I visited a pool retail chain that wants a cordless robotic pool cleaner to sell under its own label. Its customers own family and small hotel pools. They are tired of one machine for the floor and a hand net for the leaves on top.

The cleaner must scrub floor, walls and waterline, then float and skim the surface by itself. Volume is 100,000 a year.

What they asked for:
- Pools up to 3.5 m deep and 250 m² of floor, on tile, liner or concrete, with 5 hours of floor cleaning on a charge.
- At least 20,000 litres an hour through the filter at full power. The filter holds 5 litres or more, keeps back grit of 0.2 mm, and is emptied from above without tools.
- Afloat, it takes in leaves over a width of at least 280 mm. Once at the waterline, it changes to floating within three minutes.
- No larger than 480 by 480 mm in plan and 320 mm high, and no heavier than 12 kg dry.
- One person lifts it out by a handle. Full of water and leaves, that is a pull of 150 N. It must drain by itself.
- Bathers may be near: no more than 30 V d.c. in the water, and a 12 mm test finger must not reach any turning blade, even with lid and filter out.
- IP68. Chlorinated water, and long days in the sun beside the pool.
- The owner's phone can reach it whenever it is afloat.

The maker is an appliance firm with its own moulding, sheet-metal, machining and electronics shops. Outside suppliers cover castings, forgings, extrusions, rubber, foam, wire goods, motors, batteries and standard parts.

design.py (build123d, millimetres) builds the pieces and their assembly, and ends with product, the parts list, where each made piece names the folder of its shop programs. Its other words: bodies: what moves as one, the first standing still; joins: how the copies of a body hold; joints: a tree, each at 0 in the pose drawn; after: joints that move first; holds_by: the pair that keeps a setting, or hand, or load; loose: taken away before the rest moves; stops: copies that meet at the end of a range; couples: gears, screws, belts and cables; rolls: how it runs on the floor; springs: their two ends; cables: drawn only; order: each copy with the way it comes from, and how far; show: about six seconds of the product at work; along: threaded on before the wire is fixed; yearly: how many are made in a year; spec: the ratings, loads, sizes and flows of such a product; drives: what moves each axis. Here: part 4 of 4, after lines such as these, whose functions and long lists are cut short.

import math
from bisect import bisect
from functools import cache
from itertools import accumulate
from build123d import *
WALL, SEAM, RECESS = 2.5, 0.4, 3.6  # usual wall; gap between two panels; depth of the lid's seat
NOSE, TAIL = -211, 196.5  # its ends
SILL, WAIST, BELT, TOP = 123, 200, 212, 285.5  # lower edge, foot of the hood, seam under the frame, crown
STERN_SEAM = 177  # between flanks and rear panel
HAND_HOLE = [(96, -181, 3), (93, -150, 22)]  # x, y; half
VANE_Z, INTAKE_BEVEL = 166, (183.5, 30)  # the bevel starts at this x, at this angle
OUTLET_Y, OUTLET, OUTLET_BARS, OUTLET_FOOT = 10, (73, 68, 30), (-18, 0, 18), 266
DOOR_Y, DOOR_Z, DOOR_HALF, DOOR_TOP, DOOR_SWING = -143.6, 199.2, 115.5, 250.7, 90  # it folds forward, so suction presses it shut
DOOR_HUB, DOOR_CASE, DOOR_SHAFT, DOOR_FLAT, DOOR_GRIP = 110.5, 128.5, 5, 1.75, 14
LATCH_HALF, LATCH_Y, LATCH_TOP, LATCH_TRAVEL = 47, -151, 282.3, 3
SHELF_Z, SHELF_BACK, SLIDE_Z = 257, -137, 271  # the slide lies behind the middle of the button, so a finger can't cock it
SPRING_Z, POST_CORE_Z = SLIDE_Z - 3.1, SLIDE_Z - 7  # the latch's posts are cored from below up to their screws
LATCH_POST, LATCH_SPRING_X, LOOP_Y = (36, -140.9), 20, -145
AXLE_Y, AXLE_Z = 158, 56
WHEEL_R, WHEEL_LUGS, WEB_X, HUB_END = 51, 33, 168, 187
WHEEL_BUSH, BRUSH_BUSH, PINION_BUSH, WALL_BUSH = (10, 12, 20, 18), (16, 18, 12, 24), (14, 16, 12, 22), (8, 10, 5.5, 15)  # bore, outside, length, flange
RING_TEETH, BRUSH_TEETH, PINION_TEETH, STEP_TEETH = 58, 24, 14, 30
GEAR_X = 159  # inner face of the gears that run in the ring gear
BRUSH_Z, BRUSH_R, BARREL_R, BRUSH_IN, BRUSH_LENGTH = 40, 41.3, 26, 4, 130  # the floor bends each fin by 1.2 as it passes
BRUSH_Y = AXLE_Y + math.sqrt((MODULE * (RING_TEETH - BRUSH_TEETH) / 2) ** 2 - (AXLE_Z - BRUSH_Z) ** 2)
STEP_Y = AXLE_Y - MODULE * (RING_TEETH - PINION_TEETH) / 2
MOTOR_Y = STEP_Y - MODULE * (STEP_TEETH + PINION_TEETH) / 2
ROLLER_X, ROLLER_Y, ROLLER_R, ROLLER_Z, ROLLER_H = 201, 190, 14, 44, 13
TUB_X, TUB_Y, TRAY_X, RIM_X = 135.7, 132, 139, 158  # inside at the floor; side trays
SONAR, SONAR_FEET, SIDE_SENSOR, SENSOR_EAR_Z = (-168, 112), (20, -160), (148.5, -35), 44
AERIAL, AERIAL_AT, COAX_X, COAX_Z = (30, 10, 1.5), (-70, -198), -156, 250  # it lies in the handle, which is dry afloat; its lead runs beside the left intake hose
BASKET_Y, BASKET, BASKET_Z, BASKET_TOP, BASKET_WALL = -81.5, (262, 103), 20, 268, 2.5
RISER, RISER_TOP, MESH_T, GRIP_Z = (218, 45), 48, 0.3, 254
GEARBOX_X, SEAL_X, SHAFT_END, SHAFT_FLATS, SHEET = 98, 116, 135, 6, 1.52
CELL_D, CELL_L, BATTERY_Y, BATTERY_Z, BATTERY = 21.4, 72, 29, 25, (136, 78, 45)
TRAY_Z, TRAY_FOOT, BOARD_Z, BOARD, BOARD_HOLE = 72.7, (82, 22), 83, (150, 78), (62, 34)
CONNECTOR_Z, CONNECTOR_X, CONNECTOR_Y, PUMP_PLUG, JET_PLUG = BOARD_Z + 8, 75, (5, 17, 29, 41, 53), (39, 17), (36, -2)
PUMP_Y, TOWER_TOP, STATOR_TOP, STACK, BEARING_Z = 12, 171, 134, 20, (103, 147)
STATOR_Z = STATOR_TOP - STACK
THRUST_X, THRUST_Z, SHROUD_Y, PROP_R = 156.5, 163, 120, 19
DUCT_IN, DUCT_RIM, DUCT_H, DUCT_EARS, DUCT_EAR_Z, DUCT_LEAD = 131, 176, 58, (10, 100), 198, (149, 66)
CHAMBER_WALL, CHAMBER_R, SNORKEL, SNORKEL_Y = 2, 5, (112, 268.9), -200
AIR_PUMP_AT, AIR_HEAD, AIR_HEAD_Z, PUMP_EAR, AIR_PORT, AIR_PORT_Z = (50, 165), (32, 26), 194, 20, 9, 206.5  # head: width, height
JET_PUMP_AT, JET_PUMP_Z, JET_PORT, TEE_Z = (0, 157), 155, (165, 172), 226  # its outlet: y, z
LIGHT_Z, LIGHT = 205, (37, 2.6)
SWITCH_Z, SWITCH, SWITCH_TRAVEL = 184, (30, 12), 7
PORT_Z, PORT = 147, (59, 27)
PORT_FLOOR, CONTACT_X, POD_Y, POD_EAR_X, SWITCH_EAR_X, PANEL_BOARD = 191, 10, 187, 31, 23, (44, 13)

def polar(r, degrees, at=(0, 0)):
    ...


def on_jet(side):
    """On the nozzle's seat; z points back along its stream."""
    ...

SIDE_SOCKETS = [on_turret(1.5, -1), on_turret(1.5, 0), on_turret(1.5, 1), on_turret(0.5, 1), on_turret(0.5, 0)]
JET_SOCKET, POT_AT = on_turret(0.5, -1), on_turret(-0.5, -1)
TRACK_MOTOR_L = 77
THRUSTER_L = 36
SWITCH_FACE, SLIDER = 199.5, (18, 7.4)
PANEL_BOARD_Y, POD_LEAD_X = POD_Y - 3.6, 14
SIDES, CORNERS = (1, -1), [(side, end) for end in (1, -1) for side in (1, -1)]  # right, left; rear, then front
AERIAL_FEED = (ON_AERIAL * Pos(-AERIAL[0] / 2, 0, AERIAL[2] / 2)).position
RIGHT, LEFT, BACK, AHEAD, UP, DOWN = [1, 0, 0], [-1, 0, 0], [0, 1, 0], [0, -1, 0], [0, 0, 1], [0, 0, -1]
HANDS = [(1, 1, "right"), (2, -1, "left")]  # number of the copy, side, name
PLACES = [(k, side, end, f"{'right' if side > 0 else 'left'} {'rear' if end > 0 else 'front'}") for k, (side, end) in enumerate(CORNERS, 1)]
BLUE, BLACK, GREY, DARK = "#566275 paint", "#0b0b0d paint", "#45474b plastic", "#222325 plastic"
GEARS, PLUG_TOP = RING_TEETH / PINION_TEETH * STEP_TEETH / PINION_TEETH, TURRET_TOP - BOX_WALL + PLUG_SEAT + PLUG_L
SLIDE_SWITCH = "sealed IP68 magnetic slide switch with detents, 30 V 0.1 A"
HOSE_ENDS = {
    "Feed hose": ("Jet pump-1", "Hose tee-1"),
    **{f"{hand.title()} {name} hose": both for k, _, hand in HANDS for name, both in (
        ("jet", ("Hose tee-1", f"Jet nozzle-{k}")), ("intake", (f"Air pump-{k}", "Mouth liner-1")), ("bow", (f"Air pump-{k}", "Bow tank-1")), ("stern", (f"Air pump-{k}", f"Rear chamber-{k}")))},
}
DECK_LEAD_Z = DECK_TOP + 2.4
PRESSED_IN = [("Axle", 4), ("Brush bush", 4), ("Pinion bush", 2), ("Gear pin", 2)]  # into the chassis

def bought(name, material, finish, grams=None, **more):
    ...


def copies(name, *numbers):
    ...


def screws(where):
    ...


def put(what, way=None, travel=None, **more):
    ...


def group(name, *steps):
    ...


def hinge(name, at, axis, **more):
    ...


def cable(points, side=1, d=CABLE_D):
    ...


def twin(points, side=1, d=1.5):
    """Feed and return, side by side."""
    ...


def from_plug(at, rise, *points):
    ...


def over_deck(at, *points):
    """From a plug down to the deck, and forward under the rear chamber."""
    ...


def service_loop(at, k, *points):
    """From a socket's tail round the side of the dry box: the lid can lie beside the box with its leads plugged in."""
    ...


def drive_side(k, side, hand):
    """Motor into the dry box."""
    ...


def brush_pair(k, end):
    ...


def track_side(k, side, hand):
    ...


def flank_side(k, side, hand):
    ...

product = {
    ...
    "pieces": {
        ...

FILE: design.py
        "Front sonar": bought("potted IP68 ultrasonic range sensor, 5 V, 3.3 V logic", "PBT-GF30", "black plastic", 18),
        "Floor sonar": bought("potted IP68 ultrasonic height sensor, 5 V, 3.3 V logic", "PBT-GF30", "black plastic", 8),
        "Water sensor": bought("potted IP68 depth and temperature sensor, 5 V, 3.3 V logic", "PBT-GF30", "black plastic", 8),
        "Switch": bought(SLIDE_SWITCH, "PBT-GF30", DARK, 9),
        "Switch slider": bought(SLIDE_SWITCH, "acetal (POM)", GREY, 1),
        "Lead potting": bought("epoxy potting resin", "epoxy", "black plastic", 0.4),
        "Pod potting": bought("epoxy potting resin", "epoxy", "black plastic", 4),
        "Shaft seal": bought("rotary shaft seal 8 x 22 x 7, pressure type for 3 bar at 3000 rpm, fkm, stainless spring", "rubber FKM", "black rubber", 5.1),  # the pump's two are packed with grease
        "Bearing inner ring": {"bought": "BEARING 608"},
        "Bearing outer ring": {"bought": "BEARING 608"},
        "Wave washer": bought("wave spring washer for bearing 608, 21.6 x 17.8 x 0.3, 30 N", "spring steel", "bright steel", 0.28, flexible=True),
        **{name: bought(f"flanged plain bush {bore} x {d} x {length}, flange {flange}, plastic", "filled PBT with solid lubricant", "dark grey plastic", grams) for name, (bore, d, length, flange), grams in (
            ("Wheel bush", WHEEL_BUSH, 1.2), ("Brush bush", BRUSH_BUSH, 1.2), ("Pinion bush", PINION_BUSH, 1), ("Wall bush", WALL_BUSH, 0.4))},
        "Axle": bought("grooved pin with neck 10 x 55, DIN 1469, A4", "stainless steel 316", "stainless steel", 34),
        "Gear pin": bought("grooved pin 10 x 28, half-length taper grooves, ISO 8745, A4", "stainless steel 316", "stainless steel", 17),
        "Brush pin": bought("grooved pin 6 x 36, third-length centre grooves, ISO 8742, A4", "stainless steel 316", "stainless steel", 8),
        "Magnet": {"bought": "MAGNET 12x5"},  # epoxy coated
        **{name: bought(size, "stainless steel 316", "blackened steel" if "TAPPING" in size else "stainless steel") for name, size in {
            "Washer": "ISO7089 M4", "Propeller nut": "ISO10511 M3", "Axle clip": "DIN6799 7",
            "Screw": "TAPPING 2.9x9.5", "Body screw": "TAPPING 3.5x13", "Floor screw": "TAPPING 3.5x9.5",
            "Motor screw": "ISO7045 M3x6", "Hub screw": "ISO7045 M3x8", "Thruster screw": "ISO7045 M2.5x6"}.items()},  # the metric screws have a locking patch
    },
    "bodies": {
        "frame": ["Chassis-1"],
        **{f"{name} wheel": [f"Wheel-{k}", f"Wheel bush-{k}"] for k, _, _, name in PLACES},
        **{f"{name} brush": [f"Brush gear-{k}", f"Brush plug-{k}", f"Brush core-{k}", f"Brush-{k}"] for k, _, _, name in PLACES},
        **{f"{name} roller": [f"Guide roller-{k}"] for k, _, _, name in PLACES},
        **{f"{hand} step gear": [f"Step gear-{k}"] for k, _, hand in HANDS},
        **{f"{hand} pinion": [f"Track motor shaft-{k}", f"Pinion-{k}"] for k, _, hand in HANDS},
        **{f"{hand} thruster": [f"Thruster shaft-{k}", f"Propeller-{k}", f"Propeller nut-{k}"] for k, _, hand in HANDS},
        **{f"{hand} air pump": [f"Air pump rotor-{k}"] for k, _, hand in HANDS},
        "impeller": ["Pump shaft-1", "Pump rotor-1", "Impeller-1", "Hub screw-1", *copies("Bearing inner ring", 1, 2)],
        "door": ["Mouth door-1", "Door motor shaft-1"],
        "latch": ["Latch-1"],
        "lid": ["Lid-1", *copies("Magnet", 3, 4)],
        "basket": ["Basket-1", "Basket grip-1", "Rear mesh-1", "Front mesh-1", *copies("Side mesh", 1, 2), "Flap-1", *screws("grip 1"), *screws("grip -1")],
        "switch": ["Switch slider-1"],
        "port cover": ["Port cover-1"],
    },
    "joins": [
        *([f"{name}-{k}", "Chassis-1", "press"] for name, count in PRESSED_IN for k in range(1, count + 1)),
        *([f"{a}-{k}", f"{b}-{k}", how] for a, b, how in (("Wheel bush", "Wheel", "press"), ("Axle clip", "Axle", "snap"), ("Brush", "Brush core", "press")) for k in range(1, 5)),
        *([f"{a}-{k}", f"{b}-{k}", how] for a, b, how in (("Brush pin", "Brush support", "press"), ("Rear chamber floor", "Rear chamber", "weld")) for k in (1, 2)),
        *([f"{a}-{k}", b, how] for a, b, how in (
            ("Track cover", "Chassis-1", "snap"), ("Shaft seal", "Dry box-1", "press"), ("Wall bush", "Dry box-1", "press"), ("Bow tank floor", "Bow tank-1", "weld"), ("Bearing inner ring", "Pump shaft-1", "press"),
            ("Jet nozzle", "Mouth liner-1", "glue"), ("Charge contact", "Rear panel-1", "press"), ("Magnet", "Upper frame-1", "glue"), ("Side mesh", "Basket-1", "weld")) for k in (1, 2)),
        *([f"{a}-{k}", b, how] for a, b, how in (("Shaft seal", "Box lid-1", "press"), ("Magnet", "Lid-1", "glue")) for k in (3, 4)),
        ["Rear mesh-1", "Basket-1", "weld"], ["Front mesh-1", "Basket-1", "weld"], ["Flap-1", "Basket-1", "snap"], ["Flap-2", "Chassis-1", "snap"],
        ["Battery pad-1", "Board tray-1", "glue"], ["Bearing outer ring-2", "Box lid-1", "glue"], ["End bell-1", "Box lid-1", "press"], ["Pump stator-1", "Box lid-1", "glue"], ["Pump rotor-1", "Pump shaft-1", "glue"],
        ["Pod potting-1", "Light pod-1", "glue"], ["Lead potting-1", "Box lid-1", "glue"], ["Aerial-1", "Mouth liner-1", "glue"], ["Doorway gasket-1", "Deck-1", "press"],
        *([f"{name}-{k}", "Deck-1", "press"] for name in ("Side float", "Stern float") for k in (1, 2)),
        *([f"{hose}-1", end, "press"] for hose, both in HOSE_ENDS.items() for end in both),
    ],
    "joints": [
        *(hinge(f"{name} wheel", (side * WEB_X, end * AXLE_Y, AXLE_Z), RIGHT) for _, side, end, name in PLACES),
        *(hinge(f"{name} brush", (side * RIM_X, end * BRUSH_Y, BRUSH_Z), RIGHT) for _, side, end, name in PLACES),
        *(hinge(f"{name} roller", (side * ROLLER_X, end * ROLLER_Y, ROLLER_Z + 8), UP) for _, side, end, name in PLACES),
        *(hinge(f"{hand} step gear", (side * GEAR_X, STEP_Y, AXLE_Z), RIGHT) for _, side, hand in HANDS),
        *(hinge(f"{hand} pinion", (side * GEARBOX_X, MOTOR_Y, AXLE_Z), RIGHT) for _, side, hand in HANDS),
        *(hinge(f"{hand} thruster", (side * THRUST_X, SHROUD_Y, THRUST_Z), AHEAD) for _, side, hand in HANDS),  # the blades are right-handed: forward drives the water aft
        *(hinge(f"{hand} air pump", (side * AIR_PUMP_AT[0], AIR_PUMP_AT[1], AIR_HEAD_Z), UP) for _, side, hand in HANDS),
        hinge("impeller", (0, PUMP_Y, STATOR_Z), UP),  # forward drives it up
        hinge("door", (DOOR_CASE, DOOR_Y, DOOR_Z), RIGHT, range=[0, DOOR_SWING]),
        {"name": "latch", "type": "slide", "on": "frame", "moves": "latch", "at": [0, LATCH_Y, SLIDE_Z], "axis": BACK, "range": [0, LATCH_TRAVEL]},
        {"name": "lid", "type": "slide", "on": "frame", "moves": "lid", "at": [0, 0, TOP], "axis": UP, "range": [0, 300], "loose": True, "after": {"latch": LATCH_TRAVEL}},
        {"name": "basket", "type": "slide", "on": "frame", "moves": "basket", "at": [0, BASKET_Y, GRIP_Z], "axis": UP, "range": [0, 270], "loose": True, "after": {"lid": 300}},
        {"name": "port cover", "type": "slide", "on": "frame", "moves": "port cover", "at": [0, PORT_FLOOR, PORT_Z], "axis": BACK, "range": [0, 15], "loose": True},
        {"name": "switch", "type": "slide", "on": "frame", "moves": "switch", "at": [0, SWITCH_FACE, SWITCH_Z], "axis": LEFT, "range": [0, SWITCH_TRAVEL], "holds_by": ["Switch slider-1", "Switch-1"]},
    ],
    "stops": [
        *({"joint": "latch", "at": at, "between": ["Latch-1", "Upper frame-1"]} for at in (0, LATCH_TRAVEL)),
        *({"joint": "switch", "at": at, "between": ["Switch slider-1", "Switch-1"]} for at in (0, SWITCH_TRAVEL)),
    ],
    "couples": [
        *({"follows": f"{hand} front wheel", "drive": f"{hand} rear wheel", "between": [f"Wheel-{k + 2}", f"Wheel-{k}"], "belt": f"Track-{k}"} for k, _, hand in HANDS),
        *({"follows": f"{hand} step gear", "drive": f"{hand} rear wheel", "ratio": RING_TEETH / PINION_TEETH, "between": [f"Step gear-{k}", f"Wheel-{k}"]} for k, _, hand in HANDS),
        *({"follows": f"{hand} pinion", "drive": f"{hand} step gear", "ratio": -STEP_TEETH / PINION_TEETH, "between": [f"Pinion-{k}", f"Step gear-{k}"]} for k, _, hand in HANDS),
        *({"follows": f"{name} brush", "drive": f"{name} wheel", "ratio": RING_TEETH / BRUSH_TEETH, "between": [f"Brush gear-{k}", f"Wheel-{k}"]} for k, _, _, name in PLACES),
    ],
    "springs": [{"copy": f"Latch spring-{k}", "from": ["latch", [side * LATCH_SPRING_X, LATCH_Y + WALL, SPRING_Z]], "to": ["frame", [side * LATCH_SPRING_X, SHELF_BACK, SPRING_Z]]} for k, side, _ in HANDS],
    "rolls": {"along": AHEAD, "wheels": [[f"{name} wheel", f"Wheel-{k}"] for k, _, _, name in PLACES]},
    "drives": [
        *({"joint": f"{hand} rear wheel", "by": [f"Track motor-{k}", f"Track motor shaft-{k}"], "rated": 2.5, "peak": 3, "speed": round(300 * 6 / GEARS)} for k, _, hand in HANDS),  # the driver's current limit spares the gears
        *({"joint": f"{hand} thruster", "by": [f"Thruster motor-{k}", f"Thruster shaft-{k}"], "rated": 0.012, "peak": 0.03, "speed": 24000} for k, _, hand in HANDS),
        *({"joint": f"{hand} air pump", "by": [f"Air pump-{k}", f"Air pump rotor-{k}"], "rated": 0.08, "peak": 0.15, "speed": 2400} for k, _, hand in HANDS),
        {"joint": "impeller", "by": ["Pump stator-1", "Pump rotor-1"], "rated": 0.24, "peak": 0.24, "speed": 16800},  # the driver's current limit holds it to its rating
        {"joint": "door", "by": ["Door motor-1", "Door motor shaft-1"], "rated": 0.4, "peak": 0.5, "speed": 60},  # moved with the main pump slowed
    ],
    # Rails: 21.6 V from the pack through its protection board, the 8 A fuse and a high-side transistor (6 A at most, 2 A mean); 5 V 1 A from a converter on the main board, and 3.3 V 0.4 A from that.
    # The slide switch works that transistor's gate: switched off, every drive and rail is dead whatever the controller does, and the pack feeds nothing. It is the stop.
    # Main pump: MCF8316A, sensorless, limited to 4 A peak in each phase (2.8 A rms), set up over I2C, by the lead through the end bell. Track motors: a DRV8871 each, limited to 0.85 A, their Hall encoders in the same lead.
    # Each wet unit has a moulded M8 plug on the turret. Thrusters and air pumps: a DRV8871 each, 0.5 A, sockets 3 and 5 of each side. Door: a DRV8871, 0.2 A, with its end switches, socket 1 on the right.
    # Jet pump: a low-side transistor, 0.35 A, the eleventh socket. Front sonar: socket 1 on the left. Floor sonar and water sensor: sockets 2. Light bar (5 V) and switch: socket 4 on the right.
    # Charge contacts, from a charger that limits itself to 25.6 V and 2.3 A, through a blocking diode to the fuse, also when switched off: socket 4 on the left. The aerial's lead is potted.
    "cables": [
        *twin(over_deck(SIDE_SOCKETS[0], (160, -10, DECK_LEAD_Z), (164, -58, DECK_LEAD_Z), (161, -130, DECK_LEAD_Z), (161, -136, 160), (147, -138, 180), (147, DOOR_Y + 4, DOOR_Z - 9))),
        cable(over_deck(SIDE_SOCKETS[0], (143, -15, DECK_LEAD_Z), (143, -39, DECK_LEAD_Z), (142.3, -39, 116), (142.3, -138, 116), (120, -157.5, 119), (15, -157.5, 119)), -1, 2.2),
        *(cable(over_deck(SIDE_SOCKETS[1], (149, -10, DECK_LEAD_Z), (149, -38, DECK_LEAD_Z), (149, -38, 80), (*SIDE_SENSOR, SENSOR_EAR_Z + 6)), side) for side in SIDES),
        *(core for side in SIDES for core in twin(from_plug(SIDE_SOCKETS[2], 12, (45, 142, 180), (122, 142, 197), (138, 142, 197), (*DUCT_LEAD, 197), (*DUCT_LEAD, THRUST_Z), (THRUST_X, SHROUD_Y - THRUSTER_L, THRUST_Z)), side)),
        *(core for side in SIDES for core in twin(from_plug(SIDE_SOCKETS[4], 21, (22, 135, 188), (26, AIR_PUMP_AT[1], 185), (AIR_PUMP_AT[0] - 13, AIR_PUMP_AT[1], 185)), side)),
        *twin(from_plug(JET_SOCKET, 27, (-18, 140, 194), (-18, JET_PUMP_AT[1], 190), (-18, JET_PUMP_AT[1], JET_PUMP_Z + 15))),
        *twin(from_plug(SIDE_SOCKETS[3], 35, (POD_LEAD_X, 135, LIGHT_Z - 3), (POD_LEAD_X, PANEL_BOARD_Y, LIGHT_Z - 3))),
        *(cable(from_plug(SIDE_SOCKETS[3], 11, (12, 132, 178), (12, 178, 178), (x, 178, 160), (x, 178, PORT_Z), (x, PORT_FLOOR - 7, PORT_Z)), -1, 1.5) for x in (CONTACT_X, -CONTACT_X)),  # spot-welded and sleeved
        cable([(0, 19, BOARD_Z + 5), (0, 19, CONNECTOR_Z + 5), (-70, 55, CONNECTOR_Z + 5), (-70, 100, CONNECTOR_Z + 5), (*POT_AT, CONNECTOR_Z + 5), (*POT_AT, COAX_Z),
               (-135, 60, COAX_Z), (COAX_X, -20, COAX_Z), (COAX_X, -133, COAX_Z), (-104, -177, SNORKEL[1]), (-104, AERIAL_FEED.Y, AERIAL_FEED.Z), AERIAL_FEED], 1, 1.1),
        *twin([(-POD_LEAD_X, PANEL_BOARD_Y, LIGHT_Z - 3), (-POD_LEAD_X, 171, LIGHT_Z - 3), (-8, 171, SWITCH_Z), (-8, POD_Y - 5, SWITCH_Z)]),
        *(core for side in SIDES for k, (at, y) in enumerate(zip(SIDE_SOCKETS, CONNECTOR_Y)) for core in twin(service_loop(at, k, (CONNECTOR_X, y, CONNECTOR_Z - 3)), side)),
        *twin(service_loop(JET_SOCKET, 5, (*JET_PLUG, CONNECTOR_Z + 3))),
        *(cable([(GEARBOX_X - TRACK_MOTOR_L, MOTOR_Y, AXLE_Z), (10, MOTOR_Y, AXLE_Z), (22, MOTOR_Y - 5, CONNECTOR_Z - 3), (26, BATTERY_Y + BOARD[1] / 2, CONNECTOR_Z - 3)], side, 2.4) for side in SIDES),
        *twin([(0, BATTERY_Y + BATTERY[1] / 2, AXLE_Z), (0, 80, AXLE_Z), (0, 80, CONNECTOR_Z - 3), (0, BATTERY_Y + BOARD[1] / 2, CONNECTOR_Z - 3)], d=2.4),
        cable([(*polar(19.8, 45, (0, PUMP_Y)), STATOR_Z - 4), (*polar(19.8, 45, (0, PUMP_Y)), CONNECTOR_Z), (20, 100, CONNECTOR_Z + 4), (60, 100, CONNECTOR_Z + 4), (60, PUMP_PLUG[1], CONNECTOR_Z + 4), (*PUMP_PLUG, CONNECTOR_Z + 2)], d=3),
    ],
    "order": [
        # main pump, in the lid of the dry box
        group("rotor", put("Pump shaft-1"), put("Pump rotor-1", UP, 80), put(["Bearing inner ring-1", "Bearing outer ring-1"], DOWN, 10), put(["Bearing inner ring-2", "Bearing outer ring-2"], UP, 45)),
        group("pump", put("Box lid-1"), put("Shaft seal-3", UP, 20), put("Shaft seal-4", UP, 12), put("Pump stator-1", DOWN, 45), put("@rotor", DOWN, 95), put("Wave washer-1", DOWN, 10), put("End bell-1", DOWN, 15), put(screws("bell"), DOWN, 15),
              put([*copies("Socket", *range(1, 12)), "Relief valve-1"], DOWN, 35), put(copies("Socket nut", *range(1, 13)), UP, 15), put("Lead potting-1", in_place="poured"),
              put("Impeller-1", UP, 20), put("Hub screw-1", UP, 15), put("Flow guide-1", UP, 85), put(screws("guide"), UP, 15)),
        # dry box
        *(drive_side(*hand)[0] for hand in HANDS),
        group("box", put("Dry box-1"), *(put(f"{name}-{k}", [side, 0, 0], 15) for k, side, _ in HANDS for name in ("Wall bush", "Shaft seal")), *(drive_side(*hand)[1] for hand in HANDS), put(screws("motors"), UP, 80),
              put("Battery-1", UP, 80), put("Battery pad-1", UP, 35), put("Board tray-1", UP, 70), put(screws("tray"), UP, 80), put("Main board-1", UP, 20), put(screws("board"), UP, 30),
              put("Box seal-1", UP, 5), put("@pump", UP, 120), put(screws("box"), UP, 15)),
        # chassis and running gear
        put("Chassis-1"),
        *(put(copies(name, *range(k, count + 1, 2)), [side, 0, 0], 35) for k, side, _ in HANDS for name, count in PRESSED_IN),
        put("Flap-2", DOWN, 10), put("@box", UP, 120), put(copies("Floor screw", 1, 2, 3, 4), DOWN, 15),
        *(step for name, side in (("Floor sonar-1", 1), ("Water sensor-1", -1)) for step in (put(name, path=[[0, 0, 4], [25 * side, 0, 0]]), put(screws(f"sensor {side}"), [side, 0, 0], 20))),
        *(step for k, end, _ in HANDS for step in brush_pair(k, end)), put(screws("supports"), DOWN, 90), put("Front sonar-1", UP, 30), put(screws("sonar"), UP, 35),
        *(step for hand in HANDS for step in track_side(*hand)),
        # deck with its side walls
        *(step for hand in HANDS for step in flank_side(*hand)),
        group("deck", put("Deck-1"), *(put(what, [side, 0, 0], 60) for _, side, hand in HANDS for what in (f"@{hand} flank", f"{hand.title()} side panel-1")), put(screws("panels"), DOWN, 15),
              put("Doorway gasket-1", UP, 55)),
        put("@deck", UP, 150), put(copies("Body screw", *range(1, 7)), UP, 20),
        group("pod", put("Light pod-1"), put("Panel board-1", AHEAD, 10), put("Pod potting-1", in_place="poured")),
        group("stern", put("Rear panel-1"), put(copies("Charge contact", 1, 2), BACK, 20), put("@pod", AHEAD, 20), put(["Switch-1", "Switch slider-1"], AHEAD, 25), put(screws("pod"), AHEAD, 15), put("Port cover-1", BACK, 12)),
        put("@stern", BACK, 35), put("Front lip-1", AHEAD, 50), put(screws("ends"), UP, 15),
        # mouth, over the bow tank
        group("bow tank", put("Bow tank-1"), put(copies("Bow tank floor", 1, 2), DOWN, 10)), put("@bow tank", UP, 130), put(screws("bow"), UP, 15),
        group("door", put("Mouth door-1"), put(["Door motor-1", "Door motor shaft-1"], RIGHT, 25), put("Door bearing-1", LEFT, 25)),
        group("mouth", put("Mouth liner-1"), put("@door", BACK, 25), put(screws("door"), BACK, 15)),
        put("@mouth", AHEAD, 80), put(screws("liner"), UP, 15), put("Aerial-1", UP, 20),
        # plugs, buoyancy and jets
        put(copies("Plug", *range(1, 12)), UP, 135),
        *(step for k in (1, 2) for step in (group(f"chamber {k}", put(f"Rear chamber-{k}"), put(f"Rear chamber floor-{k}", DOWN, 10)), put(f"@chamber {k}", UP, 130))),
        *(put([f"Air pump-{k}", f"Air pump rotor-{k}"], UP, 130) for k in (1, 2)), put("Jet pump-1", UP, 130), put(screws("chambers"), UP, 15),
        put(copies("Side float", 1, 2) + copies("Stern float", 1, 2), UP, 130),
        put("Feed hose-1", UP, 15), put("Hose tee-1", UP, 15),
        *(put(f"{hose}-1", in_place="threaded") for hose in HOSE_ENDS if hose != "Feed hose"),  # the hoses are laid and pushed onto their barbs
        *(put(f"Jet nozzle-{k}", list(-Plane(on_jet(side)).z_dir), 15) for k, side, _ in HANDS),
        # hood, basket and lid
        group("hood", put("Upper frame-1"), put(copies("Magnet", 1, 2), UP, 25), put(copies("Latch spring", 1, 2), UP, 30), put("Latch-1", UP, 30), put(copies("Washer", 5, 6), UP, 20), put(screws("latch"), UP, 30)),
        put("@hood", UP, 80), put(copies("Body screw", *range(7, 12)), UP, 40),
        group("basket", put("Basket-1"), put(["Rear mesh-1", "Front mesh-1", *copies("Side mesh", 1, 2)], UP, 245), put("Flap-1", UP, 230), put("Basket grip-1", UP, 25), put(screws("grip 1"), RIGHT, 15), put(screws("grip -1"), LEFT, 15)),
        put("@basket", UP, 270),
        group("lid", put("Lid-1"), put(copies("Magnet", 3, 4), DOWN, 10)),
        put("@lid", UP, 40, aside={"Latch-1": [0, LATCH_TRAVEL, 0]}),
    ],
    "show": [
        {"move": {"switch": SWITCH_TRAVEL}, "seconds": 0.4},
        {"light": True, "seconds": 0.3},
        {"move": {"roll": 300, "impeller": 2880}, "seconds": 2, "steady": True},
        {"move": {"door": DOOR_SWING, "impeller": 4320, "right air pump": 720, "left air pump": 720}, "seconds": 1.2},
        {"move": {"right thruster": 2160, "left thruster": 2160, "impeller": 6480}, "seconds": 1.3, "steady": True},
        {"move": {"door": 0, "roll": 150}, "seconds": 1},
    ],
    "spec": {
        "size": [430, 434, 285], "grams": 10400, "volts": 21.6, "watts": 43, "ip": 68, "run_hours": 5,
        "loads": [{"on": "Upper frame-1", "newtons": 150, "way": UP, "at": [0, HAND_HOLE[0][1] - 2, 276]}, {"in": "Dry box-1", "bar": 0.35}],  # lifted wet by its handle; 3.5 m of water
        "flows": [
            {"of": "water", "bar": 0.05, "in": [0, NOSE + 5, 220], "out": [OUTLET_BARS[2] / 2, OUTLET_Y + 20, OUTLET_FOOT + 2], "open": {"door": DOOR_SWING}, "bore": 8},
            *({"of": "water", "bar": 0.05, "in": [side * DUCT_RIM, 10, VANE_Z - 12], "out": [side * THRUST_X, STERN_SEAM, THRUST_Z - 3], "bore": 6} for side in SIDES),
        ],
    },
}
